**Hand-over after the customer visit: three-phase permanent magnet wind generator, foot mounted**

The customer builds small wind turbines for farms and cabins off the grid. He wants a generator that his blade rotor drives directly or through whatever we supply, feeding his own rectifier and charge controller for a 48 V battery bank. We expect 3,000 a year. It is a middle-priced product: price matters, but a mast visit costs him more than a good part.

**Output**
- At least 700 W at 500 rpm, with the housing out in the wind, at up to 40 °C
- 40 to 70 V AC between lines at 500 rpm, from full load to none
- Starts turning at 1 N m or less, or light winds are lost

**Loads**
- Blade thrust up to 300 N along the shaft, mostly rearwards, sometimes forwards
- The controller stops the turbine by shorting the three leads, and the machine must stand that

**What it fits**
- Blade hubs: 20 mm shaft, right-hand M20 x 2.5 thread, 20 mm long at the tip, with at least 35 mm of shaft clear of the housing
- Frame: M10 bolts in two rows 100 mm apart along the shaft. The rails are 140 to 165 mm apart across it, varying from frame to frame
- Shaft centre 130 mm above the frame
- Three leads for M4 studs

**Size and mass**
- Within 220 mm wide, 250 mm high and 215 mm long, shaft included, leads apart
- No more than 8.5 kg without its mounting, because one man carries it up the mast

**Surroundings**
- Rain and dust, IP55, -20 to 40 °C
- No greasing or other routine service on the mast

The maker builds small motors and alternators. He has no coil-inserting machine, so the winding is bench work by hand.

# The design

## What 500 rpm and a shorted winding ask for

I rate the machine at 740 W to keep a margin over 700 W. With about 120 W of losses, the shaft takes 860 W / 52.4 rad/s = 16.4 N m. Shorting the leads is the harder case. I estimate a peak of 50 N m, to be tested, and size the shaft and key for it. The 300 N thrust must find a solid stop in both directions.

## Short and wide, with no gears

| Choice | Alternative | Why it loses |
|---|---|---|
| Direct drive, 12 poles | 3:1 step-up and a faster generator | Friction on the fast side counts three times at the blades, so 1 N m leaves 0.33 N m there. Gears also need service |
| 110 mm bore, 43 mm stack | 80 mm bore | Equal bore² x length needs 81 mm of stack. Shaft tip to cable gland grows from 179.5 to 217.5 mm, over the 215 limit |
| 110 mm bore, 43 mm stack | 140 mm bore, 27 mm stack | With the same radial depth of iron it measures 219 mm over the bosses, which leaves 1 mm to the 220 limit |
| Two cup-shaped shells | Tube with two end covers | Two seams to seal instead of one |
| Two rows of magnets, offset | Skewed stator slots | Hand-laid coils would have to go in on a lean through narrow mouths |
| Bracket of flat plates | Feet cast on the shells | The feet would enlarge both casting dies |

## Volts from 36 slots

Twelve poles at 500 rpm give 50 Hz. With 36 slots, each phase has one slot per pole, and each coil spans three slots, a full pole. Six coils of 28 turns make 168 turns a phase. At an estimated 0.795 mWb a pole, the open phase voltage is 4.44 x 50 x 168 x 0.000795 x 0.97 = 29 V, or 50 V between lines. The 0.97 allows for the offset magnet rows.

A turn is four strands of 0.85 mm, 2.27 mm² in all. Thin strands pass the 2.5 mm slot mouth by hand. Copper fills 63.6 of the slot's 141 mm², or 0.45, which hand laying can reach. At the nominal 48 V, 740 W is 8.9 A. At the 43.4 V expected under load it is 9.85 A, a current density of 4.3 A/mm².

## Letting a light wind start it

Magnets tend to lock onto teeth every 10 degrees. The two magnet rows therefore sit 5 degrees apart, so their main pulls cancel. Each rotor pack has its poles 2.5 degrees off the keyway. Turning the second pack over gives the offset with one stamping and one magnet shape. Narrow slot mouths and a 25.5 degree magnet arc reduce what remains.

The air gap is 0.75 mm. The magnets are 4 mm thick, glued between 1 mm high ribs. The windows in the packs leave 7 mm of iron behind them, which carries about 1.4 T.

## Where torque and thrust go

The shaft's weakest section in torsion is the thread root, 16.8 mm: 16 x 50,000 / (π x 16.8³) = 54 MPa. The key stands 3 mm into the packs. The front pack has only 16 mm of its straight flank and takes half the torque: 25,000 / 14.5 = 1,720 N, or 36 MPa, even with no help from the press fit. Between its windows each pack has six spokes 4 mm wide, which that torque bends at about 19 MPa.

Rearward thrust goes through the rear bearing and a shim onto the floor of its blind seat. A forward pull goes through the front bearing to a circlip. Both outer rings slide, with at least 0.1 mm of end float, so heat cannot load the bearings against each other.

The stator is 0.1 mm tight in the rear shell. Aluminium outgrows steel by about 0.0017 mm per degree on 172 mm, so a rise of nearly 60 K in both would use up that grip. The core is therefore also clamped between the shells' inner bosses, and the six shell screws lie in notches in its edge.

## One seam, closed to a fixed gap

Two lands on the core are ground to 42.2 mm between them and stop the shells 2.4 mm apart. The 3 mm gasket is squeezed by 20%, however hard the screws are tightened. The rear hub and all threads for the shell and bracket screws are blind. Thread locker seals under the shell screws' heads, and each lead has its own hole in the gland's seal.

## Pieces and how 3,000 a year are made

| Piece | Material | Process | What it asks of the shape |
|---|---|---|---|
| Front and rear shell | Aluminium A380 | Die cast, seats turned, powder coated | Draft, cored bosses, 0.5 mm of stock on the seats |
| Stator and rotor cores | M400-50A steel, 0.5 mm | Stamped and interlocked, fits ground | Straight stacks, no web or tooth tip under two sheet thicknesses |
| Magnets | NdFeB | Sintered, ground, plated | Plain arcs, all alike |
| Windings | Copper | Wound on formers, laid by hand | Coil ends in two layers |
| Liners, phase papers | Aramid paper | Cut from the roll | One thickness |
| Wedges | G10 laminate | Strip cut to length | Plain rectangle |
| Gasket | EPDM | Die cut from sheet | Flat |
| Shaft | Stainless 304 | Turned, milled, ground | Reliefs at the ground shoulders |
| Base plate, two cheeks | Mild steel S235, 6 mm | Laser cut, welded, powder coated | Flat outlines |

Bought parts are two sealed 6204 bearings, circlip, shims, key, M16 gland, screws, washers, lacing cord, 2.5 mm² silicone leads, sleeves and ring terminals.

## Building it around strong magnets

1. Line the slots, lay the 18 coils with their papers, fit the wedges, lace the coil ends, braze and tie on the leads, and varnish.
2. Press the packs onto the keyed shaft, glue in plain magnets, magnetise them, then press on the bearings.
3. Screw the gland into the rear shell and warm the shell to 80 °C. It grows by about 0.23 mm and the stator drops in, its leads fed through the gland. Fit the sleeves and ring terminals.
4. Lay in the shim and lower the rotor through a 0.5 mm guard sleeve, which keeps it off the bore.
5. Fit the gasket, front shell, six screws and circlip. Check the end float.
6. Bolt the generator between the cheeks, with shims at the rear one so that the screws do not bend it.

## Check against the brief

| Target | Verdict |
|---|---|
| 700 W at 500 rpm, 40 °C | To be tested. Estimate: 1.73 x 43.4 V x 9.85 A = 740 W, winding about 50 K above the air |
| 40 to 70 V | To be tested. Estimates: 43.4 V loaded and warm, about 57 V open at -20 °C |
| Start at 1 N m | To be tested, also at -20 °C. Estimate: 0.85 N m at most |
| 300 N both ways | Met at the bearings' stops; cheek welds to be tested. Rear floor: 300 / 650 mm² = 0.5 MPa. Circlip lip in shear: 300 / 342 mm² = 0.9 MPa. A380 yields at about 160 MPa, or 90 in shear |
| Stands shorted leads | Shaft and key met for a single peak of the estimated 50 N m: 54 MPa in shear and 36 in pressure, where 304 yields at about 110 and 190. Fatigue at the thread's notch has to be worked out for repeated stops and the blades' weight. Magnets: not shown. Their grade must be chosen to withstand the short's field when hot. Winding: **missed** if the blades keep turning. Cheek welds and winding heat to be tested |
| Shaft end | Met: M20 x 2.5, 20 mm long, 41 mm clear of the hub |
| Frame and height | Met: slots take rails 136 to 168 mm apart, rows 100 mm apart, centre at 130 mm |
| M4 leads | Met with ring terminals |
| 220 x 250 x 215 mm | Met: 195 x 224.5 x 190 mm |
| 8.5 kg without mounting | Not shown until weighed. This sum gives about 8.4 kg. Core 2.7, copper 1.9 (504 turns of 190 mm), rotor packs 1.1, magnets 0.4, shaft 0.5, shells and small parts 1.8 |
| IP55 | To be tested. At the shaft it relies on the front bearing's seals and on that bearing's sliding fit in the shell |
| No routine service | Bearings are sealed and greased for life. Their life is to be tested |
| Middle price | Not costed. Magnets, castings and winding hours have to be priced |
| 3,000 a year | Not shown for the winding: 54,000 coils a year are laid by hand, so the bench work has to be timed |

Trade-offs, two of which call for a change:
- A longer stack would add volts but also mass: each millimetre is worth about 0.12 kg, 1 V and 20 W. With a 46 mm stack and six round 22 mm holes in each rotor pack, the machine would weigh about 9.3 kg, 0.8 over the limit. The wide windows save 0.5 kg of that, and the 43 mm stack the rest. Only 0.1 kg is left to the limit, so the first machine must be weighed, and the 700 W and 40 V must be tested at this length.
- There are no fins or vents. In still air, hold the output to about 560 W.
- If the blades keep turning against the short, about 45 A flows, or 20 A/mm². The winding cannot bear that for long, and once it burns out, nothing holds the blades. The turbine therefore needs a tail that swings the blades out of a strong wind, at extra cost to the customer if his has none, and a test must show that the short then stops them before the winding overheats. The customer has to say whether he has such a tail, and the wind at which it must swing has to be worked out for his blades.
- The circlip groove is 2.2 mm from the hub's face, less than the standard's 3.8 mm for full load.
- There is no drain for condensation. A breathing drain plug has to be added low in the housing, and the IP55 test made with it.
- The base plate reaches 8 mm past the front cheek, because 2 mm would be too short for a full 4 mm weld on that side. This joint keeps the turbine on its mast. Test the joint.
- The front cheek covers the lowest shell screw, so the generator must leave its bracket before it can be opened.

The tail and the drain are still open, and the model that follows has neither. I will not release the generator, nor order stamping or casting dies, until both are settled, the shaft's fatigue and the magnets' grade are worked out, the first machine is weighed, and the cheek welds, the stop by shorted leads, the start at 1 N m, IP55, the 700 W and the 40 V are tested.

design.py (build123d, millimetres) builds the pieces and their assembly, and ends with product, the parts list, where each made piece names the folder of its shop programs. Its other words: bodies: what moves as one, the first standing still; joins: how the copies of a body hold; joints: a tree, each at 0 in the pose drawn; flexible: thin and springy; order: each copy with the way it comes from, and how far; show: about six seconds of the product at work; stands: false if it is held, hung or bolted down; mounted: what a wall, door or bench holds; in_place: wound, tied or threaded where it sits; yearly: how many are made in a year; spec: the ratings, loads, sizes and flows of such a product; harnesses: wires and cables with their ends, holds and runs, cut to length.

FILE: design.py
"""Permanent magnet wind generator on a foot bracket: 740 W at 500 rpm, 48 V three-phase, 12 poles, 36 slots."""
import math
from functools import cache

from build123d import *


# Housing. The front face lies at y = 0; a shell's own z runs from its outer face to its rim.
AXIS_Z = 130  # shaft centre above the floor
BODY_L, SEAM = 100, 2.4
SHELL_L = (BODY_L - SEAM) / 2
SHELL_D, BOSS_D = 181, 17  # at the rim
BOSSES, BOSS_CIRCLE = 8, 172
BOSS_ANGLES = [i * 360 / BOSSES for i in range(BOSSES)]
FOOT_ANGLES = (45, 135)  # the two lower bosses, clockwise from +x
SCREW_ANGLES = [a for a in BOSS_ANGLES if a not in FOOT_ANGLES]
SINK_D, SINK_DEPTH = 12.5, 21  # counterbores of the front shell
BLIND_TAP, BLIND_DRILL, DIMPLE_DEPTH = 16, 18, 5  # the rear shell's blind threads for the shell screws, and the dimples that core out their bosses
FOOT_TAP, FOOT_DRILL, FOOT_FLOOR = 14, 16, 21  # the blind holes in the lower bosses and the wall behind them
HUB_H, HUB_TOP_D, HUB_FOOT_D = 12, 60, 72
HUB_ROUND, HUB_BLEND, HUB_MOUTH_D = 3, 4, 47.4
DRAFT_OUT, DRAFT_IN, DRAFT_PIN = 0.75, 1.5, 2
STOCK, BLEND, EDGE_ROUND = 0.5, 1.5, 0.6
WALL, HUB_WEB, WEB_D = 3.5, 3, 37
INNER_BOSS_D, CHANNEL_D, PILOT_D = 15, 9, 4.6
NECK_D, NECK_Z = 57, 12  # bearing neck inside the shell
HOLLOW_Z, HOLLOW_FLOOR_D, HOLLOW_D = -3, 63, 69  # between neck and hub
RIB_T, RIB_END_R, RIB_END_H, RIB_SLOPE, RIB_BLEND = 3.5, 56, 2, 8, 0.8
SCREW_D, TAP_DRILL_D, CLEAR_D = 6, 5, 6.6  # ISO M6, ISO 273 clearance
GLAND_D, GLAND_PITCH = 16, 1.5  # EN 62444 M16 x 1.5
GLAND_R, GLAND_ANGLE, PAD_D, PAD_H = 52, 202.5, 21, 4.5  # the gland stands on a pad of the rear face
SEAL_D, SEAL_FROM, SEAL_TO, SEAL_HOLE_D, SEAL_HOLE_R = 13.2, 5.5, 18, 4, 2.65  # its seal has a hole for each lead, which the dome nut squeezes tight
GASKET_T, GASKET_W = 3, 3.5  # squeezed to the seam by 20%

# Bearings: ISO 15 size 6204 with rubber seals (2RS), each pressed against a shoulder of the shaft; circlip DIN 472.
# Both outer rings slide in their seats: the wind's thrust ends on the floor of the rear seat, a pull on the circlip.
BEARING_BORE, BEARING_D, BEARING_W, INNER_RING_D = 20, 47, 14, 28.6
BALL_D, BALL_CIRCLE, RING_CHAMFER = 8, 34.5, 1
CLIP_T, CLIP_GROOVE_D, CLIP_GROOVE_W, CLIP_TURN = 1.75, 49.5, 1.85, -22
CLIP_EDGE = 2.2
CLIP_Y = -HUB_H + CLIP_EDGE
FRONT_BEARING_Y = CLIP_Y + CLIP_GROOVE_W
SHIM_T = 0.5  # DIN 988, picked from 0.2 to 1; behind the rear bearing it leaves 0.1 to 0.2 of end float
SEAT_FLOOR_Z = -HUB_H + HUB_WEB + STOCK
REAR_BEARING_Y = BODY_L - SEAT_FLOOR_Z - SHIM_T - BEARING_W

# Stator, shrunk into the rear shell and clamped between both shells' ledges
STATOR_D, STATOR_GRIP, STATOR_PLAY, BORE_D, STACK = 172, 0.1, 0.05, 110, 43
LAND_D, LAND_L = 156, 42.2  # the stack strays by a sheet, so two lands on its yoke are ground to this length within 0.05: they set the seam and are the gasket's stop
STACK_Y, LEDGE_Z = (BODY_L - STACK) / 2, (BODY_L - LAND_L) / 2
CHANNEL_Z = LEDGE_Z - STOCK
SLOTS, POLES, FIRST_SLOT = 36, 12, 92.5
SLOT_PITCH, POLE_PITCH = 360 / SLOTS, 360 / POLES
TOOTH_W, MOUTH_W, TIP_R, SLOT_END_R, NOTCH_D = 4.7, 2.5, 56, 77.5, 7.2
LINER_T, LINER_CUFF, WEDGE_T, WEDGE_W = 0.25, 2.5, 1, 4.2
COIL_OUT_R, COIL_IN_R, COIL_W = 71.6, 61.6, 9  # the coil ends lie in two layers
COIL_FROM, COIL_STEP, COIL_ROUND = 2.5, 12, 3  # degrees from a slot to where its coil end begins, and to where it changes layer
FLARE_FROM, FLARE_TO, COIL_H = 3, 6, 20  # heights above the core
FLARE_D, FLARE_W, LINK_W = 11.5, 10.5, 1.6  # the bundle where it leaves a slot; the sleeved link from coil to coil
LACE_W, LACE_T, LACE_IN_R, LACE_OUT_R, LACE_H = 2.5, 0.3, 56.9, 75.95, 17.5  # a tie of tape round each crossing of the coil ends
PAPER_W, PAPER_R = 10, 66.15  # paper between the two phases that it draws together
LACE_ANGLE = POLE_PITCH - SLOT_PITCH / 2  # from a coil's first slot to its crossing with the next coil
TURNS, WIRE_D, STRANDS = 28, 0.85, 4  # warm, a phase's 168 turns on 0.795 mWb a pole give 29 V open and 25 V under load
WATTS, VOLTS, RPM = 740, 48, 500
AMPS = round(WATTS / VOLTS / math.sqrt(3), 1)

# Rotor: two like packs, each with a row of twelve magnets
AIR_GAP, MAGNET_T, MAGNET_L, MAGNET_ARC, GLUE = 0.75, 4, 21, 25.5, 0.05  # this arc keeps the cogging's second harmonic low, cold and warm
MAGNET_R = BORE_D / 2 - AIR_GAP
ROTOR_R = MAGNET_R - MAGNET_T - GLUE
PACK_L = STACK / 2
SKEW = SLOT_PITCH / 4  # poles off the keyway: the second pack is turned over, which cancels the cogging's first harmonic
POLE_RIB_W, POLE_RIB_H = 3.8, 1
WINDOW_IN_R, WINDOW_OUT_R, WINDOW_ROUND, SPOKES, SPOKE_W = 21, 43.2, 3, 6, 4  # the windows save mass and leave 7 mm of iron behind the magnets; a spoke stands over the keyway
KEY_W, KEY_H, KEY_L, KEY_SINK, KEY_RISE, KEY_ROUND = 8, 7, 50, 4, 3.3, 0.25  # DIN 6885 A
KEY_Y = 55  # the key reaches past the seat, so that a pack finds it before the press fit grips

# Shaft; its own z is the product's y
TIP_Y, THREAD_D, THREAD_PITCH, THREAD_L, TIP_CHAMFER = -53, 20, 2.5, 20, 1.5  # ISO M20 x 2.5, right-handed
THREAD_MINOR_D, THREAD_ROOT_W = 16.8, 0.4  # pitch diameter 18.27, class 6g
JOURNAL_D, LEAD_IN, RELIEF, RELIEF_W = 20.01, 0.5, 0.4, 2  # journals k5; reliefs at shoulders
SHOULDER_D, ROTOR_BORE, ROTOR_GRIP, COLLAR_D, COLLAR_L = 25.5, 26, 0.03, 30, 5

# Bracket; three stitches of 4 mm fillet weld on each cheek's front face are left undrawn
PLATE_T, BASE_W, BASE_L, BASE_LIP = 6, 195, 151, 8  # the lip has room for the front cheek's weld
BASE_FRONT_R, BASE_REAR_R = 3, 10
FIX_W, FIX_L, FIX_X, FIX_YS = 11, 26, 76, (23, 123)  # slots for M10, with room for washer and socket
EAR_R, CHEEK_LEAN = 16, 14
REAR_CHEEK_Y = BODY_L + 0.8  # four coats of powder take 0.3, and a shim on each rear screw the rest
BOLT_X = BOSS_CIRCLE / 2 * math.cos(math.radians(FOOT_ANGLES[0]))
BOLT_Z = AXIS_Z - BOSS_CIRCLE / 2 * math.sin(math.radians(FOOT_ANGLES[0]))
SHELL_SCREW_L, BRACKET_SCREW_L, WASHER_T = 65, 20, 1.6  # lengths

LEAD_SLOPE, LUG_L, BARREL_X, BARREL_D, SLEEVE_L = 46, 14, 7, 4.2, 30
LUG_PLACES = [(-99, 143, 98.5), (-101, 137.5, 103.5), (-93, 148.5, 98)]

UP = (Align.CENTER, Align.CENTER, Align.MIN)


def tan(degrees):
    return math.tan(math.radians(degrees))


def polar(r, degrees):
    return r * math.cos(math.radians(degrees)), r * math.sin(math.radians(degrees))


def bosses(angles):
    return [polar(BOSS_CIRCLE / 2, angle) for angle in angles]


def drafted(d, z, length, draft=DRAFT_PIN, mode=Mode.ADD):
    """A round of diameter d at height z that narrows by the draft over a length, upward or downward."""
    radii = d / 2, d / 2 - abs(length) * tan(draft)
    with Locations((0, 0, min(z, z + length))):
        Cone(*(radii if length > 0 else radii[::-1]), abs(length), align=UP, mode=mode)


def edges_at(part, z):
    return part.edges().filter_by(lambda e: all(abs((e @ t).Z - z) < 0.001 for t in (0, 0.5, 1)))


@cache
def shell_outside(sink_depth):
    """The outer form of both shells as cast: drum, rim bosses with their recesses, and hub."""
    with BuildPart() as outside:
        with BuildSketch(Plane.XY.offset(SHELL_L + STOCK)) as rim:
            Circle(SHELL_D / 2)
            with PolarLocations(BOSS_CIRCLE / 2, BOSSES):
                Circle(BOSS_D / 2)
            fillet([v for v in rim.vertices() if abs(Vector(v).length - SHELL_D / 2) < 0.01], BLEND)
        extrude(amount=-SHELL_L - STOCK, taper=DRAFT_OUT)
        fillet(edges_at(outside, 0), EDGE_ROUND)
        with BuildSketch(Plane.XZ) as hub:
            Polygon((0, -HUB_H), (HUB_TOP_D / 2, -HUB_H), (HUB_FOOT_D / 2, 0), (HUB_FOOT_D, 0), (HUB_FOOT_D, 1), (0, 1), align=None)
            fillet(hub.vertices().filter_by(lambda v: v.X == HUB_TOP_D / 2), HUB_ROUND)
            fillet(hub.vertices().filter_by(lambda v: v.X == HUB_FOOT_D / 2), HUB_BLEND)
        revolve(axis=Axis.Z)
        with Locations(*bosses(SCREW_ANGLES)):
            drafted(SINK_D, 0, sink_depth, mode=Mode.SUBTRACT)
        fillet(edges_at(outside, sink_depth), 0.5)
        with Locations(*bosses(FOOT_ANGLES)):
            drafted(PILOT_D, 0, FOOT_DRILL, mode=Mode.SUBTRACT)
    return outside.part


@cache
def shell_room(pilot_l):
    """The hollow of both shells as cast, between wall, bosses, ribs and bearing neck."""
    ledge = LEDGE_Z + STOCK
    wall_d = STATOR_D - 2 * STOCK - 2 * (SHELL_L - LEDGE_Z) * tan(DRAFT_OUT)
    with BuildPart() as room:
        with BuildSketch(Plane.XY.offset(ledge)) as floor:
            Circle(wall_d / 2)
            with PolarLocations(BOSS_CIRCLE / 2, BOSSES):
                Circle(INNER_BOSS_D / 2, mode=Mode.SUBTRACT)
            fillet([v for v in floor.vertices() if abs(Vector(v).length - wall_d / 2) < 0.01], 2 * BLEND)
        extrude(amount=WALL - ledge, taper=DRAFT_IN)
        fillet(edges_at(room, WALL), BLEND)
        drafted(STATOR_D - 2 * STOCK, SHELL_L + STOCK, LEDGE_Z - SHELL_L, DRAFT_OUT)
        with Locations(*bosses(SCREW_ANGLES)):  # the screws pass the stator in half-open channels
            drafted(CHANNEL_D, SHELL_L + STOCK, CHANNEL_Z - SHELL_L - STOCK)
            drafted(PILOT_D, CHANNEL_Z, -pilot_l)
        with Locations(*bosses(FOOT_ANGLES)):  # here the channels only core out the bosses
            drafted(CHANNEL_D, SHELL_L + STOCK, FOOT_FLOOR - SHELL_L - STOCK)
        with BuildSketch(Plane.XZ):  # hollow under the hub's cone
            Polygon((0, HOLLOW_Z), (HOLLOW_FLOOR_D / 2, HOLLOW_Z), (HOLLOW_D / 2, WALL), (0, WALL), align=None)
        revolve(axis=Axis.Z)
        drafted(NECK_D, HOLLOW_Z, NECK_Z - HOLLOW_Z, mode=Mode.SUBTRACT)
        fillet(edges_at(room, HOLLOW_Z), BLEND)
        fillet(edges_at(room, WALL).sort_by(SortBy.LENGTH)[-1], 2 * BLEND)
        with BuildPart(mode=Mode.PRIVATE) as rib:
            with BuildSketch(Plane.XY.offset(HOLLOW_Z - 1)):
                SlotCenterPoint(((NECK_D / 2 - WALL + RIB_END_R) / 2, 0), (RIB_END_R, 0), RIB_T)
            extrude(amount=NECK_Z - HOLLOW_Z, taper=DRAFT_PIN)
            split(bisect_by=Plane((RIB_END_R, 0, WALL + RIB_END_H), z_dir=(-tan(RIB_SLOPE), 0, -1)))
        with PolarLocations(0, BOSSES):
            add(rib.part, mode=Mode.SUBTRACT)
        fillet(room.edges(Select.NEW), RIB_BLEND)
        drafted(BEARING_D - STOCK, NECK_Z, SEAT_FLOOR_Z + STOCK - NECK_Z, DRAFT_IN)
        drafted(WEB_D, SEAT_FLOOR_Z + STOCK, -2 * STOCK, 30)
    return room.part


@cache
def front_casting():
    with BuildPart() as casting:
        add(shell_outside(SINK_DEPTH))
        add(shell_room(CHANNEL_Z - SINK_DEPTH), mode=Mode.SUBTRACT)
        drafted(HUB_MOUTH_D, -HUB_H, HUB_WEB + 2 * STOCK, 20, Mode.SUBTRACT)  # the open hub, with its lead-in
    return casting.part


GLAND_AT = polar(GLAND_R, 180 - GLAND_ANGLE)  # seen from the rear


@cache
def rear_outside():
    """Closed hub, closed bosses and a pad for the gland"""
    with BuildPart() as outside:
        add(shell_outside(DIMPLE_DEPTH))
        with Locations(GLAND_AT):
            drafted(PAD_D + 2 * PAD_H * tan(10), 0, -PAD_H, 10)
        fillet(edges_at(outside, 0).sort_by_distance((*GLAND_AT, 0))[0], BLEND)
    return outside.part


@cache
def rear_casting():
    with BuildPart() as casting:
        add(rear_outside())
        add(shell_room(BLIND_TAP), mode=Mode.SUBTRACT)
        with Locations(GLAND_AT):
            drafted(GLAND_D - GLAND_PITCH - STOCK, WALL, -WALL - PAD_H, mode=Mode.SUBTRACT)
    return casting.part


def seat_profile(d, mouth, floor, relief=0):
    """(r, z) of a bored seat from its lead-in down to its floor, where a relief may clear a sharp edge."""
    r = d / 2
    corner = [(r, floor + 8 * relief), (r + relief, floor + 4 * relief), (r + relief, floor)] if relief else [(r, floor)]
    return [(r + LEAD_IN, mouth), (r, mouth - LEAD_IN), *corner]


FRONT_SEATS = seat_profile(STATOR_D + STATOR_PLAY, SHELL_L, LEDGE_Z, RELIEF), seat_profile(BEARING_D, NECK_Z, -HUB_H)
REAR_SEATS = seat_profile(STATOR_D - STATOR_GRIP, SHELL_L, LEDGE_Z, RELIEF), seat_profile(BEARING_D, NECK_Z, SEAT_FLOOR_Z, RELIEF)


def machined(casting, seats):
    """Rim, stator seat and bearing seat, cut in one chucking; then the threads for the bracket."""
    with BuildPart() as shell:
        add(casting)
        split(bisect_by=Plane.XY.offset(SHELL_L), keep=Keep.BOTTOM)
        for seat in seats:
            with BuildSketch(Plane.XZ):
                Polygon((0, seat[-1][1]), *seat[::-1], (0, seat[0][1]), align=None)
            revolve(axis=Axis.Z, mode=Mode.SUBTRACT)
        with Locations(*bosses(FOOT_ANGLES)):  # tapped blind, so that no water passes the bracket screws
            Hole(SCREW_D / 2, FOOT_TAP)
            Hole(TAP_DRILL_D / 2, FOOT_DRILL)
    return shell.part


def make_front_shell():
    with BuildPart() as shell:
        add(machined(front_casting(), FRONT_SEATS))
        with Locations(*bosses(SCREW_ANGLES)):
            Hole(CLEAR_D / 2, SHELL_L)
        with Locations((0, 0, CLIP_Y)):
            Cylinder(CLIP_GROOVE_D / 2, CLIP_GROOVE_W, align=UP, mode=Mode.SUBTRACT)
    return shell.part


def make_rear_shell():
    with BuildPart() as shell:
        add(machined(rear_casting(), REAR_SEATS))
        with Locations(*[(*boss, CHANNEL_Z) for boss in bosses(SCREW_ANGLES)]):  # tapped blind from the inside
            Hole(SCREW_D / 2, BLIND_TAP)
            Hole(TAP_DRILL_D / 2, BLIND_DRILL)
        with Locations(GLAND_AT):
            Hole(GLAND_D / 2, SHELL_L)
    return shell.part


def make_gasket():
    with BuildPart() as gasket:
        with BuildSketch():
            Circle(STATOR_D / 2 + GASKET_W)
            with PolarLocations(BOSS_CIRCLE / 2, BOSSES):
                Circle(NOTCH_D / 2 + GASKET_W)
                Circle(NOTCH_D / 2, mode=Mode.SUBTRACT)
            Circle(STATOR_D / 2, mode=Mode.SUBTRACT)
        extrude(amount=GASKET_T)
    return gasket.part


def slot_round(inset=0):
    """Centre and radius of a slot's round bottom, between teeth of even width."""
    sine = math.sin(math.radians(SLOT_PITCH / 2))
    centre = (SLOT_END_R + TOOTH_W / 2) / (1 + sine)
    return centre, SLOT_END_R - centre - inset


def slot_section(start, inset=0):
    """A slot along +x from the radius start, smaller all round by inset."""
    centre, r = slot_round(inset)
    x, y, _ = Vector(centre, 0) + polar(r, 90 + SLOT_PITCH / 2)
    half = y - (x - start) * tan(SLOT_PITCH / 2)
    with BuildSketch() as section:
        with BuildLine():
            Polyline((x, y), (start, half), (start, -half), (x, -y))
            ThreePointArc((x, -y), (centre + r, 0), (x, y))
        make_face()
    return section.sketch


def stator_stack(stock=0):
    with BuildPart() as stack:
        with BuildSketch():
            Circle(STATOR_D / 2 + stock)
            Circle(BORE_D / 2, mode=Mode.SUBTRACT)
            with PolarLocations(0, SLOTS, FIRST_SLOT):
                add(slot_section(TIP_R), mode=Mode.SUBTRACT)
            with PolarLocations(TIP_R, SLOTS, FIRST_SLOT):
                Rectangle(4, MOUTH_W, mode=Mode.SUBTRACT)
            with PolarLocations(BOSS_CIRCLE / 2, BOSSES):  # the screws lie in these notches and key the core
                Circle(NOTCH_D / 2, mode=Mode.SUBTRACT)
        extrude(amount=STACK / 2, both=True)
    return stack.part


def make_stator_core():
    with BuildPart() as core:
        add(stator_stack())
        with Locations((0, 0, LAND_L / 2), (0, 0, -STACK / 2)):
            add(make_ring(SHELL_D, LAND_D, (STACK - LAND_L) / 2), mode=Mode.SUBTRACT)
    return core.part


def make_slot_liner():
    with BuildPart() as liner:
        with BuildSketch():
            add(slot_section(TIP_R))
            add(slot_section(TIP_R, LINER_T), mode=Mode.SUBTRACT)
        extrude(amount=STACK / 2 + LINER_CUFF, both=True)
    return liner.part


def make_slot_wedge():
    with BuildPart() as wedge:
        Box(WEDGE_T, WEDGE_W, STACK + 2 * LINER_CUFF)
    return wedge.part


def make_phase_winding():
    """One phase: six coils in series, each spanning three slots. The coil ends of all phases overlap like a basket's weave."""
    side = slot_section(TIP_R + WEDGE_T, LINER_T)
    top, spread = STACK / 2 + COIL_H, (FLARE_D - COIL_W) / 2
    with BuildPart() as coil:
        with BuildSketch(Plane.XY.offset(STACK / 2 + FLARE_TO)):
            with BuildLine():
                FilletPolyline(polar(COIL_OUT_R, COIL_FROM), polar(COIL_OUT_R, COIL_STEP),
                               polar(COIL_IN_R, POLE_PITCH - COIL_STEP), polar(COIL_IN_R, POLE_PITCH - COIL_FROM), radius=COIL_W)
                offset(amount=COIL_W / 2)
            make_face()
        extrude(amount=COIL_H - FLARE_TO)
        fillet(edges_at(coil, top), COIL_ROUND)
        for angle, r in (0, COIL_OUT_R - spread), (POLE_PITCH, COIL_IN_R + spread):
            extrude(Rot(Z=angle) * side, STACK / 2 + FLARE_FROM)
            with BuildSketch(Plane.XY.offset(STACK / 2 + FLARE_FROM)):
                add(side, rotation=angle)
            with BuildSketch(Plane.XY.offset(STACK / 2 + FLARE_TO)):
                with PolarLocations(r, 1, angle):
                    Rectangle(FLARE_D, FLARE_W)
            loft(ruled=True)
        mirror(about=Plane.XY)
    with BuildPart() as link:
        ends = polar(COIL_IN_R, POLE_PITCH - 2 * COIL_FROM), polar(COIL_OUT_R, 2 * POLE_PITCH + 2 * COIL_FROM)
        with BuildSketch(Plane.XY.offset(top)):
            SlotArc(Edge.make_three_point_arc(ends[0], polar((COIL_IN_R + COIL_OUT_R) / 2, 1.5 * POLE_PITCH), ends[1]), LINK_W)
        extrude(amount=LINK_W)
    with BuildPart() as phase:
        with PolarLocations(0, POLES // 2):
            add(coil.part)
        with PolarLocations(0, POLES // 2 - 1, 0, 360 - 2 * POLE_PITCH):
            add(link.part)
    return phase.part


def make_phase_paper():
    with BuildPart() as paper:
        Box(LINER_T, PAPER_W, COIL_H - FLARE_TO)
    return paper.part


def make_lacing():
    """One tie, from its top downward: over the coil ends, and back between two slots."""
    with BuildPart() as lacing:
        with BuildSketch(Plane.XZ) as loop:
            with Locations((LACE_IN_R, 0)):
                Rectangle(LACE_OUT_R - LACE_IN_R, LACE_H, align=(Align.MIN, Align.MAX))
            fillet(loop.vertices().group_by(Axis.Y)[-1], COIL_ROUND)
            bundle = loop.face()
            offset(amount=LACE_T)
            add(bundle, mode=Mode.SUBTRACT)
        extrude(amount=LACE_W / 2, both=True)
    return lacing.part


def rotor_window():
    """One window of a rotor pack, along +x, between two spokes of even width."""
    a, b = [180 / SPOKES - math.degrees(math.asin(SPOKE_W / 2 / r)) for r in (WINDOW_IN_R, WINDOW_OUT_R)]
    with BuildSketch() as window:
        with BuildLine():
            Line(polar(WINDOW_OUT_R, b), polar(WINDOW_IN_R, a))
            ThreePointArc(polar(WINDOW_IN_R, a), (WINDOW_IN_R, 0), polar(WINDOW_IN_R, -a))
            Line(polar(WINDOW_IN_R, -a), polar(WINDOW_OUT_R, -b))
            ThreePointArc(polar(WINDOW_OUT_R, -b), (WINDOW_OUT_R, 0), polar(WINDOW_OUT_R, b))
        make_face()
        fillet(window.vertices(), WINDOW_ROUND)
    return window.sketch


def make_rotor_core(stock=0):
    window = rotor_window()
    with BuildPart() as core:
        with BuildSketch():
            Circle(ROTOR_R)
            with PolarLocations(ROTOR_R, POLES, SKEW + POLE_PITCH / 2):  # ribs that place and drive the magnets
                Rectangle(2 * POLE_RIB_H, POLE_RIB_W)
            with PolarLocations(0, SPOKES, 180 / SPOKES):
                add(window, mode=Mode.SUBTRACT)
            Circle(ROTOR_BORE / 2 - stock, mode=Mode.SUBTRACT)
            RectangleRounded(ROTOR_BORE / 2 + KEY_RISE, KEY_W, KEY_ROUND, align=(Align.MIN, Align.CENTER), mode=Mode.SUBTRACT)
        extrude(amount=PACK_L)
    return core.part


def make_magnet(stock=0):
    arc = MAGNET_ARC + 2 * math.degrees(stock / MAGNET_R)
    with BuildPart() as magnet:
        with BuildSketch(Plane.XZ.rotated((0, 0, -arc / 2))):
            with Locations((MAGNET_R - MAGNET_T / 2, 0)):
                Rectangle(MAGNET_T + 2 * stock, MAGNET_L)
        revolve(axis=Axis.Z, revolution_arc=arc)
    return magnet.part


SHAFT_STEPS = [  # diameter, from, to
    (THREAD_D - 0.04, TIP_Y, FRONT_BEARING_Y),  # the bearing slides over this
    (JOURNAL_D, FRONT_BEARING_Y, FRONT_BEARING_Y + BEARING_W),
    (SHOULDER_D, FRONT_BEARING_Y + BEARING_W, STACK_Y - COLLAR_L),
    (COLLAR_D, STACK_Y - COLLAR_L, STACK_Y),
    (ROTOR_BORE + ROTOR_GRIP, STACK_Y, STACK_Y + STACK),
    (SHOULDER_D, STACK_Y + STACK, REAR_BEARING_Y),
    (JOURNAL_D, REAR_BEARING_Y, REAR_BEARING_Y + BEARING_W),
]
SHAFT_RELIEFS = [(JOURNAL_D, FRONT_BEARING_Y + BEARING_W - RELIEF_W), (ROTOR_BORE, STACK_Y), (JOURNAL_D, REAR_BEARING_Y)]  # diameter, from


def thread_turn():
    """One turn of the thread's groove."""
    root, flank = THREAD_MINOR_D / 2, (THREAD_D - THREAD_MINOR_D) / 2 + 0.1
    top = THREAD_ROOT_W / 2 + flank * tan(30)
    with BuildPart() as groove:
        with BuildSketch(Plane.XZ):
            Polygon((root, THREAD_ROOT_W / 2), (root, -THREAD_ROOT_W / 2), (root + flank, -top), (root + flank, top), align=None)
        sweep(path=Edge.make_helix(THREAD_PITCH, THREAD_PITCH, root), is_frenet=True)
    return groove.part


def make_shaft():
    groove = thread_turn()
    with BuildPart() as shaft:
        for d, start, end in SHAFT_STEPS:
            with Locations((0, 0, start)):
                Cylinder(d / 2, end - start, align=UP)
        for d, start in SHAFT_RELIEFS:
            with Locations((0, 0, start)):
                add(make_ring(COLLAR_D, d - 2 * RELIEF, RELIEF_W), mode=Mode.SUBTRACT)
        chamfer(edges_at(shaft, TIP_Y), TIP_CHAMFER)
        chamfer(edges_at(shaft, REAR_BEARING_Y + BEARING_W), LEAD_IN)
        for turn in range(-1, round(THREAD_L / THREAD_PITCH)):
            with Locations((0, 0, TIP_Y + turn * THREAD_PITCH)):
                add(groove, mode=Mode.SUBTRACT)
        with BuildSketch(Plane((ROTOR_BORE / 2 - KEY_SINK, 0, KEY_Y), x_dir=(0, 0, 1), z_dir=(1, 0, 0))):
            SlotOverall(KEY_L, KEY_W)
        extrude(amount=KEY_H, mode=Mode.SUBTRACT)
    return shaft.part


def make_base_plate():
    with BuildPart() as base:
        with BuildSketch() as outline:
            with Locations((0, -PLATE_T - BASE_LIP)):
                Rectangle(BASE_W, BASE_L, align=(Align.CENTER, Align.MIN))
            fillet(outline.vertices().group_by(Axis.Y)[0], BASE_FRONT_R)
            fillet(outline.vertices().group_by(Axis.Y)[-1], BASE_REAR_R)
            with Locations(*[(x, y) for x in (-FIX_X, FIX_X) for y in FIX_YS]):
                SlotOverall(FIX_L, FIX_W, mode=Mode.SUBTRACT)
        extrude(amount=PLATE_T)
    return base.part


def make_cheek():
    """Lies flat, its y the height above the floor. The saddle runs round the shaft and touches both ears."""
    hole, saddle_r = Vector(BOLT_X, BOLT_Z), BOSS_CIRCLE / 2 - EAR_R
    shoulder = hole + polar(EAR_R, CHEEK_LEAN)
    foot = shoulder.X + (shoulder.Y - PLATE_T) * tan(CHEEK_LEAN), PLATE_T
    saddle = Vector(0, AXIS_Z) + polar(saddle_r, -FOOT_ANGLES[0])
    with BuildPart() as cheek:
        with BuildSketch():
            with BuildLine():
                Polyline((0, PLATE_T), foot, shoulder)
                RadiusArc(shoulder, saddle, -EAR_R)
                RadiusArc(saddle, (0, AXIS_Z - saddle_r), saddle_r)
                mirror(about=Plane.YZ)
            make_face()
            with Locations((-BOLT_X, BOLT_Z), (BOLT_X, BOLT_Z)):
                Circle(CLEAR_D / 2, mode=Mode.SUBTRACT)
        extrude(amount=PLATE_T)
    return cheek.part


# Bought parts
def make_ring(outside, bore, width):
    with BuildPart() as ring:
        Cylinder(outside / 2, width, align=UP)
        Hole(bore / 2)
    return ring.part


def make_inner_ring():
    with BuildPart() as ring:
        add(make_ring(INNER_RING_D, BEARING_BORE, BEARING_W))
        chamfer(ring.edges().filter_by(GeomType.CIRCLE).group_by(SortBy.RADIUS)[0], RING_CHAMFER)
        with Locations((0, 0, BEARING_W / 2)):
            Torus(BALL_CIRCLE / 2, BALL_D / 2 + 0.02, mode=Mode.SUBTRACT)
    return ring.part


def make_outer_ring():
    with BuildPart() as ring:
        add(make_ring(BEARING_D, INNER_RING_D + 0.1, BEARING_W))
        with Locations((0, 0, BEARING_W / 2)):
            Torus(BALL_CIRCLE / 2, BALL_D / 2)
        with Locations((0, 0, 0), (0, 0, BEARING_W)):  # the rubber seals lie below the ring's faces
            Cylinder(BEARING_D / 2 - 3.2, 0.6, mode=Mode.SUBTRACT)
    return ring.part


def make_circlip():
    outer, width, gap, eye_r = CLIP_GROOVE_D / 2, 4.4, 7.3, 20.8
    eyes = [polar(eye_r, 90 + side * 18) for side in (-1, 1)]
    with BuildPart() as clip:
        with BuildSketch():
            Circle(outer)
            with Locations((0, 0.2 * width)):
                Circle(outer - 0.8 * width, mode=Mode.SUBTRACT)
            Rectangle(gap + 5, outer, align=(Align.CENTER, Align.MIN), mode=Mode.SUBTRACT)
            with Locations(*eyes):
                Circle(2.8)
                Circle(1.25, mode=Mode.SUBTRACT)
        extrude(amount=CLIP_T)
    return clip.part


def make_bearing_shim():
    return make_ring(BEARING_D - 0.2, WEB_D, SHIM_T)


def make_key():
    with BuildPart() as key:
        with BuildSketch():
            SlotOverall(KEY_L, KEY_W)
        extrude(amount=KEY_H)
    return key.part


def make_screw(length):
    with BuildPart() as screw:
        Cylinder(5, SCREW_D, align=UP)
        chamfer(edges_at(screw, SCREW_D), 0.5)
        with Locations((0, 0, -length)):
            Cylinder(SCREW_D / 2, length, align=UP)
        chamfer(edges_at(screw, -length), 0.6)
        with BuildSketch(Plane.XY.offset(SCREW_D)):
            RegularPolygon(2.5, 6, major_radius=False)
        extrude(amount=-3.3, mode=Mode.SUBTRACT)
    return screw.part


def make_washer():
    return make_ring(12, 6.4, WASHER_T)


def make_cheek_shim():
    return make_ring(12, 6.2, SHIM_T)


def make_gland():
    with BuildPart() as gland:
        with BuildSketch(Plane.XZ):
            Polygon((0, -8), (GLAND_D / 2, -8), (GLAND_D / 2, 5.5), (9.5, 5.5), (9.5, 17), (7, 22), (0, 22), align=None)
        revolve(axis=Axis.Z)
        with BuildSketch():
            RegularPolygon(9.5, 6, major_radius=False)
        extrude(amount=4.5)
        Hole(5.4)
        with Locations((0, 0, SEAL_FROM)):
            Cylinder(SEAL_D / 2, SEAL_TO - SEAL_FROM, align=UP, mode=Mode.SUBTRACT)
    return gland.part


def make_gland_seal():
    with BuildPart() as seal:
        with BuildSketch(Plane.XY.offset(SEAL_FROM)):
            Circle(SEAL_D / 2)
            with PolarLocations(SEAL_HOLE_R, 3):
                Circle(SEAL_HOLE_D / 2, mode=Mode.SUBTRACT)
        extrude(amount=SEAL_TO - SEAL_FROM)
    return seal.part


def make_lug():
    with BuildPart() as lug:
        with BuildSketch():
            Circle(4)
            Rectangle(BARREL_X, 3.8, align=(Align.MIN, Align.CENTER))
            Circle(2.15, mode=Mode.SUBTRACT)
        extrude(amount=0.8, both=True)
        with BuildSketch(Plane.YZ.offset(LUG_L)):
            Circle(BARREL_D / 2)
        extrude(amount=BARREL_X - LUG_L)
        with BuildSketch(Plane.YZ.offset(LUG_L)):
            Circle(1.3)
        extrude(amount=-6, mode=Mode.SUBTRACT)
    return lug.part


def make_sleeve():
    return make_ring(BARREL_D + 0.8, BARREL_D, SLEEVE_L)


def point(r, angle, y):
    """A place round the shaft; angles run clockwise from +x, seen from the front."""
    x, drop = polar(r, angle)
    return x, y, AXIS_Z - drop


def rearward(y, turn=0, r=0, angle=0):
    return Location(point(r, angle, y), (-90, 0, 0)) * Rot(Z=turn)


def forward(y, turn=0, r=0, angle=0):
    return Location(point(r, angle, y), (90, 0, 0)) * Rot(Z=turn)


SLOT_ANGLES = [FIRST_SLOT + i * SLOT_PITCH for i in range(SLOTS)]
PHASE_ANGLES = SLOT_ANGLES[0:6:2]  # 120 electrical degrees apart
LACE_ANGLES = [a + LACE_ANGLE for a in SLOT_ANGLES[::2]]
GLAND_PLACE = rearward(BODY_L + PAD_H, GLAND_ANGLE, GLAND_R, GLAND_ANGLE)

if __name__ == "__main__":
    cheek, liner, wedge, phase = make_cheek(), make_slot_liner(), make_slot_wedge(), make_phase_winding()
    rotor_core, magnet, lacing, lug = make_rotor_core(), make_magnet(), make_lacing(), make_lug()
    inner_ring, outer_ring = make_inner_ring(), make_outer_ring()
    shell_screw, bracket_screw, washer = make_screw(SHELL_SCREW_L), make_screw(BRACKET_SCREW_L), make_washer()
    paper, sleeve, cheek_shim = make_phase_paper(), make_sleeve(), make_cheek_shim()
    crossings = [forward(STACK_Y - COIL_H, -a) for a in LACE_ANGLES] + [rearward(STACK_Y + STACK + COIL_H + LINK_W, a) for a in LACE_ANGLES]
    packs = rearward(STACK_Y), forward(STACK_Y + STACK)
    feet = [face(y, 0, BOSS_CIRCLE / 2, a) for face, y in ((forward, -PLATE_T), (rearward, REAR_CHEEK_Y + PLATE_T)) for a in FOOT_ANGLES]
    poles = [pack * Location((0, 0, PACK_L / 2), SKEW + i * POLE_PITCH) for pack in packs for i in range(POLES)]
    assembly = Compound(children=[
        Location((0, 0, 0)) * make_base_plate(),  # Base plate-1
        *[Location((0, y, 0), (90, 0, 0)) * cheek for y in (0, REAR_CHEEK_Y + PLATE_T)],  # Cheek
        rearward(0) * make_front_shell(),  # Front shell-1
        forward(BODY_L, 180) * make_rear_shell(),  # Rear shell-1
        rearward((BODY_L - GASKET_T) / 2) * make_gasket(),  # Gasket-1
        rearward(BODY_L / 2) * make_stator_core(),  # Stator core-1
        *[rearward(BODY_L / 2, a) * liner for a in SLOT_ANGLES],  # Slot liner
        *[rearward(BODY_L / 2, a, TIP_R + WEDGE_T / 2, a) * wedge for a in SLOT_ANGLES],  # Slot wedge
        *[rearward(BODY_L / 2, a) * phase for a in PHASE_ANGLES],  # Phase winding
        *[rearward((BODY_L + side * (STACK + FLARE_TO + COIL_H)) / 2, a, PAPER_R, a) * paper for side in (-1, 1) for a in LACE_ANGLES],  # Phase paper
        *[place * lacing for place in crossings],  # Lacing
        rearward(0) * make_shaft(),  # Shaft-1
        Location(point(ROTOR_BORE / 2 - KEY_SINK, 0, KEY_Y), (0, 90, 90)) * make_key(),  # Key-1
        *[pack * rotor_core for pack in packs],  # Rotor core
        *[place * magnet for place in poles[0::2]],  # North magnet
        *[place * magnet for place in poles[1::2]],  # South magnet
        *[rearward(y) * inner_ring for y in (FRONT_BEARING_Y, REAR_BEARING_Y)],  # Bearing inner ring
        *[rearward(y) * outer_ring for y in (FRONT_BEARING_Y, REAR_BEARING_Y)],  # Bearing outer ring
        rearward(CLIP_Y, CLIP_TURN) * make_circlip(),  # Circlip-1
        rearward(REAR_BEARING_Y + BEARING_W) * make_bearing_shim(),  # Bearing shim-1
        *[forward(SINK_DEPTH, 0, BOSS_CIRCLE / 2, a) * shell_screw for a in SCREW_ANGLES],  # Shell screw
        *[forward(REAR_CHEEK_Y, 0, BOSS_CIRCLE / 2, a) * cheek_shim for a in FOOT_ANGLES],  # Cheek shim
        *[foot * washer for foot in feet],  # Washer
        *[foot * Location((0, 0, WASHER_T)) * bracket_screw for foot in feet],  # Bracket screw
        GLAND_PLACE * make_gland(),  # Cable gland-1
        GLAND_PLACE * make_gland_seal(),  # Gland seal-1
        *[Location(place, (90, 0, LEAD_SLOPE)) * lug for place in LUG_PLACES],  # Ring terminal
        *[Location(place, (90, 0, LEAD_SLOPE)) * Location((BARREL_X, 0, 0), (0, 90, 0)) * sleeve for place in LUG_PLACES],  # Sleeve
    ])


def copies(name, last, first=1):
    return [f"{name}-{i}" for i in range(first, last + 1)]


def put(names, side, travel):
    return {"put": names, "from": side, "travel": travel}


FRONT, REAR, ABOVE = [0, -1, 0], [0, 1, 0], [0, 0, 1]
LINERS, WEDGES, PHASES = copies("Slot liner", SLOTS), copies("Slot wedge", SLOTS), copies("Phase winding", 3)
PAPERS, LACINGS = copies("Phase paper", SLOTS), copies("Lacing", SLOTS)
LUGS, SLEEVES = copies("Ring terminal", 3), copies("Sleeve", 3)
REAR_LACINGS = LACINGS[len(LACE_ANGLES):]
FRONT_MAGNETS = copies("North magnet", 6) + copies("South magnet", 6)
REAR_MAGNETS = copies("North magnet", 12, 7) + copies("South magnet", 12, 7)
WHITE = "#e9e8e3 paint"

# Wiring. Each phase begins at a lead and ends at the star point. Both lie on the rear coil ends, laced to them and varnished with them
JOINT_R, JOINT_Y = COIL_IN_R - COIL_W / 2, STACK_Y + STACK + 14
TIE_RS = 54.4, 52.8, 52.2  # middle of a bundle of one, two and three wires
LEAD = "2.5 mm2 red silicone"  # bears the braking current too
LEAD_UP = Vector(1, 0, 0).rotate(Axis.Y, -LEAD_SLOPE)


def way(angle):
    return Vector(point(1, angle, 0)) - (0, 0, AXIS_Z)


def laced(nets, first, sense):
    """Ends and holds of three wires that join the coils at three crossings in a row, from the first, and are tied at each crossing that they pass."""
    steps = [first + sense * i for i in range(4)]
    ends = {net: {"on": PHASES[k % 3], "by": "weld", "at": point(JOINT_R, LACE_ANGLES[k] + 3 * sense, JOINT_Y), "out": way(LACE_ANGLES[k] + 125 * sense)}
            for net, k in zip(nets, steps)}
    grips = {"by": "tape", "on": PHASES[steps[1] % 3]}, *[{"tie": REAR_LACINGS[k]} for k in steps[2:]]  # the first wire, still alone, is bound on with glass tape
    holds = {f"tie {i}": {**grip, "at": point(r, LACE_ANGLES[k], JOINT_Y), "along": way(LACE_ANGLES[k] + 90 * sense)}
             for i, (grip, r, k) in enumerate(zip(grips, TIE_RS, steps[1:]), 1)}
    return ends, holds


STAR_ENDS, STAR_TIES = laced(("W2", "V2", "U2"), -1, -1)
LEAD_ENDS, LEAD_TIES = laced(("U1", "V1", "W1"), 0, 1)
STAR_ANGLE = LACE_ANGLES[-4] - SLOT_PITCH
STAR_POINT = {
    "name": "Star point", "after": LACINGS[-1],
    "ends": {**STAR_ENDS, "star": {"by": "splice", "at": point(TIE_RS[2], STAR_ANGLE, JOINT_Y), "along": way(STAR_ANGLE + 90)}},
    "holds": STAR_TIES,
    "runs": [["W2", 16, "tie 1", 19, "tie 2", 18.5, "tie 3", 9.3, "star"], ["V2", 16, "tie 2"], ["U2", 16, "tie 3"]],
    "wires": [["N", f"{net}2.1", "star.1", LEAD, AMPS] for net in "UVW"],
}
LEADS = {
    "name": "Leads", "after": LACINGS[-1],
    "ends": {**LEAD_ENDS,
             **{net: {"on": LUGS[i], "after": LUGS[i], "by": "solder", "at": Vector(LUG_PLACES[i]) + LEAD_UP * LUG_L, "out": LEAD_UP, "fitted_in_place": True}
                for i, net in enumerate("UVW")}},
    "holds": {**LEAD_TIES,
              **{f"{net} gland": {"by": "Gland seal-1", "after": "@stator", "along": REAR,
                                  "at": (GLAND_PLACE * Pos(*polar(SEAL_HOLE_R, angle), (SEAL_FROM + SEAL_TO) / 2)).position} for net, angle in zip("UVW", (240, 0, 120))},
              **{f"{net} sleeve": {"by": SLEEVES[i], "after": SLEEVES[i], "at": Vector(LUG_PLACES[i]) + LEAD_UP * SLEEVE_L, "along": -LEAD_UP} for i, net in enumerate("UVW")}},
    "runs": [["U1", 16, "tie 1", 19, "tie 2", 18.5, "tie 3"], ["V1", 16, "tie 2"], ["W1", 16, "tie 3"],
             *[["tie 3", inside, f"{net} gland", outside, f"{net} sleeve", 15, net] for net, inside, outside in zip("UVW", (43.5, 44.5, 46.5), (56, 51, 60))]],
    "wires": [[net, f"{net}1.1", f"{net}.1", LEAD, AMPS] for net in "UVW"],
}
GLAND = "cable gland M16 x 1.5 with three-hole seal 3 x 4 mm, nylon, IP68"
product = {
    "name": "Permanent magnet wind generator",
    "yearly": 3000,
    "pieces": {
        "Base plate": {"folder": "base_plate", "material": "mild steel S235", "finish": WHITE},
        "Cheek": {"folder": "cheek", "material": "mild steel S235", "finish": WHITE},
        "Front shell": {"folder": "front_shell", "material": "aluminium A380", "finish": WHITE},
        "Rear shell": {"folder": "rear_shell", "material": "aluminium A380", "finish": WHITE},
        "Gasket": {"folder": "gasket", "material": "rubber EPDM", "finish": "grey rubber"},
        "Stator core": {"folder": "stator_core", "material": "electrical steel M400-50A", "finish": "steel"},
        "Slot liner": {"folder": "slot_liner", "material": "aramid paper", "finish": "#e8dcb8 plastic"},
        "Slot wedge": {"folder": "slot_wedge", "material": "G10 laminate", "finish": "#c9c27a plastic"},
        "Phase paper": {"folder": "phase_paper", "material": "aramid paper", "finish": "#e8dcb8 plastic"},
        "Phase winding": {"folder": "phase_winding", "material": "copper winding", "finish": "copper"},
        "Shaft": {"folder": "shaft", "material": "stainless steel 304", "finish": "stainless steel",
                  "threads": [{"male": True, "d": THREAD_D, "pitch": THREAD_PITCH, "from": [0, 0, TIP_Y], "to": [0, 0, TIP_Y + THREAD_L]}]},
        "Rotor core": {"folder": "rotor_core", "material": "electrical steel M400-50A", "finish": "steel"},
        "North magnet": {"folder": "magnet", "material": "magnet NdFeB", "finish": "nickel"},
        "South magnet": {"folder": "magnet", "material": "magnet NdFeB", "finish": "nickel"},
        "Lacing": {"bought": "braided polyester lacing cord, flat 2.5 x 0.3, class F", "material": "polyester cord", "finish": "#f0ead8 plastic", "grams": 0.07, "flexible": True},
        "Key": {"bought": "parallel key DIN6885 A 8 x 7 x 50, steel C45", "material": "steel C45", "finish": "bright steel", "grams": 21},
        "Bearing inner ring": {"bought": "BEARING 6204", "finish": "steel"},
        "Bearing outer ring": {"bought": "BEARING 6204", "finish": "blackened steel"},
        "Circlip": {"bought": "bore circlip DIN 472 47 x 1.75, groove 49.5 x 1.85", "material": "spring steel", "finish": "blackened spring steel", "grams": 6.5},
        "Bearing shim": {"bought": "shim ring 37 x 47 x 0.5, steel, DIN 988", "material": "steel strip, cold rolled", "finish": "steel", "grams": 2.5},
        "Shell screw": {"bought": f"ISO4762 M6x{SHELL_SCREW_L}", "finish": "zinc steel"},
        "Cheek shim": {"bought": "shim ring 6 x 12 x 0.5, stainless A2, DIN 988", "material": "stainless steel 304", "finish": "stainless steel", "grams": 0.33},
        "Bracket screw": {"bought": f"ISO4762 M6x{BRACKET_SCREW_L}", "finish": "blackened steel"},
        "Washer": {"bought": "ISO7089 M6", "finish": "zinc steel"},
        "Cable gland": {"bought": GLAND, "material": "pa6", "finish": "black plastic", "grams": 5.4,
                        "threads": [{"male": True, "d": GLAND_D, "pitch": GLAND_PITCH, "from": [0, 0, 0], "to": [0, 0, -8]}]},
        "Gland seal": {"bought": GLAND, "material": "rubber", "finish": "black rubber", "grams": 1.5},
        "Ring terminal": {"bought": "bare ring terminal 2.5 mm2, M4, centred palm", "material": "copper, tinned", "finish": "tin", "grams": 1.2},
        "Sleeve": {"bought": f"heat-shrink sleeve 6.4 mm x {SLEEVE_L}", "material": "polyolefin", "finish": "#12967a plastic", "grams": 0.2, "flexible": True},
    },
    "bodies": {"frame": [], "rotor": ["Shaft-1", "Key-1", *copies("Rotor core", 2), *FRONT_MAGNETS, *REAR_MAGNETS, *copies("Bearing inner ring", 2)]},
    "joins": [
        *[[cheek, "Base plate-1", "weld"] for cheek in copies("Cheek", 2)],  # MIG; powder coated afterwards
        *[[piece, "Stator core-1", "glue"] for piece in LINERS + WEDGES],  # this glue and the next two are the impregnating varnish
        *[[PHASES[2 * i % 3], LINERS[i], "glue"] for i in range(SLOTS)],
        *[[paper, PHASES[i % 3], "glue"] for i, paper in enumerate(PAPERS)],
        *[[lacing, PHASES[i % 3], "tie"] for i, lacing in enumerate(LACINGS)],
        ["Stator core-1", "Rear shell-1", "press"],  # the shell is warmed to 80 C and shrinks on
        *[[piece, "Shaft-1", "press"] for piece in copies("Rotor core", 2) + copies("Bearing inner ring", 2)],
        *[[magnet, "Rotor core-1", "glue"] for magnet in FRONT_MAGNETS],  # heat-resistant epoxy
        *[[magnet, "Rotor core-2", "glue"] for magnet in REAR_MAGNETS],
        *[[sleeve, lug, "crimp"] for sleeve, lug in zip(SLEEVES, LUGS)],
        ["Circlip-1", "Front shell-1", "snap"],
        *[[screw, "Rear shell-1", "glue"] for screw in copies("Shell screw", 6) + copies("Bracket screw", 4, 3)],  # medium thread locker
        *[[screw, "Front shell-1", "glue"] for screw in copies("Shell screw", 6) + copies("Bracket screw", 2)],  # it also seals under the shell screws' heads
    ],
    "joints": [{"name": "shaft", "type": "hinge", "on": "frame", "moves": "rotor", "at": [0, 0, AXIS_Z], "axis": REAR}],
    "order": [
        {"group": "stator", "steps": [
            {"put": ["Stator core-1"]},
            put(LINERS, REAR, 60),
            # The 18 coils are laid in by hand, one by one round the bore with the phases in turn, and the first coil's side is lifted for the last.
            *[{"put": [phase], "in_place": "wound"} for phase in PHASES],
            {"put": PAPERS, "in_place": "threaded"},  # each is tucked between two coils as they are laid, under the links
            put(WEDGES, FRONT, 80),
            {"put": LACINGS, "in_place": "tied"}]},
        {"group": "rotor", "steps": [
            {"put": ["Shaft-1"]},
            put(["Key-1"], [1, 0, 0], 15),
            put(["Rotor core-1"], REAR, 90),
            put(["Rotor core-2"], REAR, 70),
            put(FRONT_MAGNETS, FRONT, 110),  # all alike and unmagnetised; once the glue has cured, a twelve-pole fixture makes them north and south
            put(REAR_MAGNETS, REAR, 70),
            put(["Bearing inner ring-1", "Bearing outer ring-1"], FRONT, 70),
            put(["Bearing inner ring-2", "Bearing outer ring-2"], REAR, 30)]},
        {"group": "generator", "steps": [
            {"put": ["Rear shell-1"]},
            put(["Cable gland-1", "Gland seal-1"], REAR, 30),
            put(["@stator"], FRONT, 60),
            put(SLEEVES, -LEAD_UP, 40),
            put(LUGS, -LEAD_UP, 20),
            put(["Bearing shim-1"], FRONT, 110),
            put(["@rotor"], FRONT, 110),  # a guided arbor screwed on the shaft lowers it through a 0.5 mm guard sleeve, and holds it until the shell is on
            put(["Gasket-1"], FRONT, 110),
            put(["Front shell-1"], FRONT, 110),
            put(copies("Shell screw", 6), FRONT, 100),
            put(["Circlip-1"], FRONT, 60)]},
        {"put": ["Base plate-1"]},
        put(copies("Cheek", 2), ABOVE, 20),
        put(["@generator"], ABOVE, 100),
        put(["Cheek shim-1"], [1, 0, 0], 50),
        put(["Cheek shim-2"], [-1, 0, 0], 50),
        put(copies("Washer", 2), FRONT, 10),
        put(copies("Bracket screw", 2), FRONT, 30),
        put(copies("Washer", 4, 3), REAR, 10),
        put(copies("Bracket screw", 4, 3), REAR, 30),
    ],
    "harnesses": [STAR_POINT, LEADS],
    "show": [{"move": {"shaft": 1080}, "seconds": 6, "steady": True}],
    "stands": False, "mounted": ["Base plate-1"],
    "spec": {
        "volts": VOLTS, "amps": AMPS, "watts": WATTS, "hz": RPM * POLES // 120, "ip": 55,
        "watts_lost": 120, "cooling": "IC418",  # closed, and cooled by the wind that drives it
        "mates": [["Shaft-1", "M20"], ["Cable gland-1", "gland M16"]],
        "loads": [{"joint": "shaft", "newton_metres": 50},  # braked by shorting the leads; 16 at the rated output
                  {"on": "Shaft-1", "newtons": 300, "way": REAR, "at": [0, TIP_Y, AXIS_Z]}],  # wind thrust
    },
}
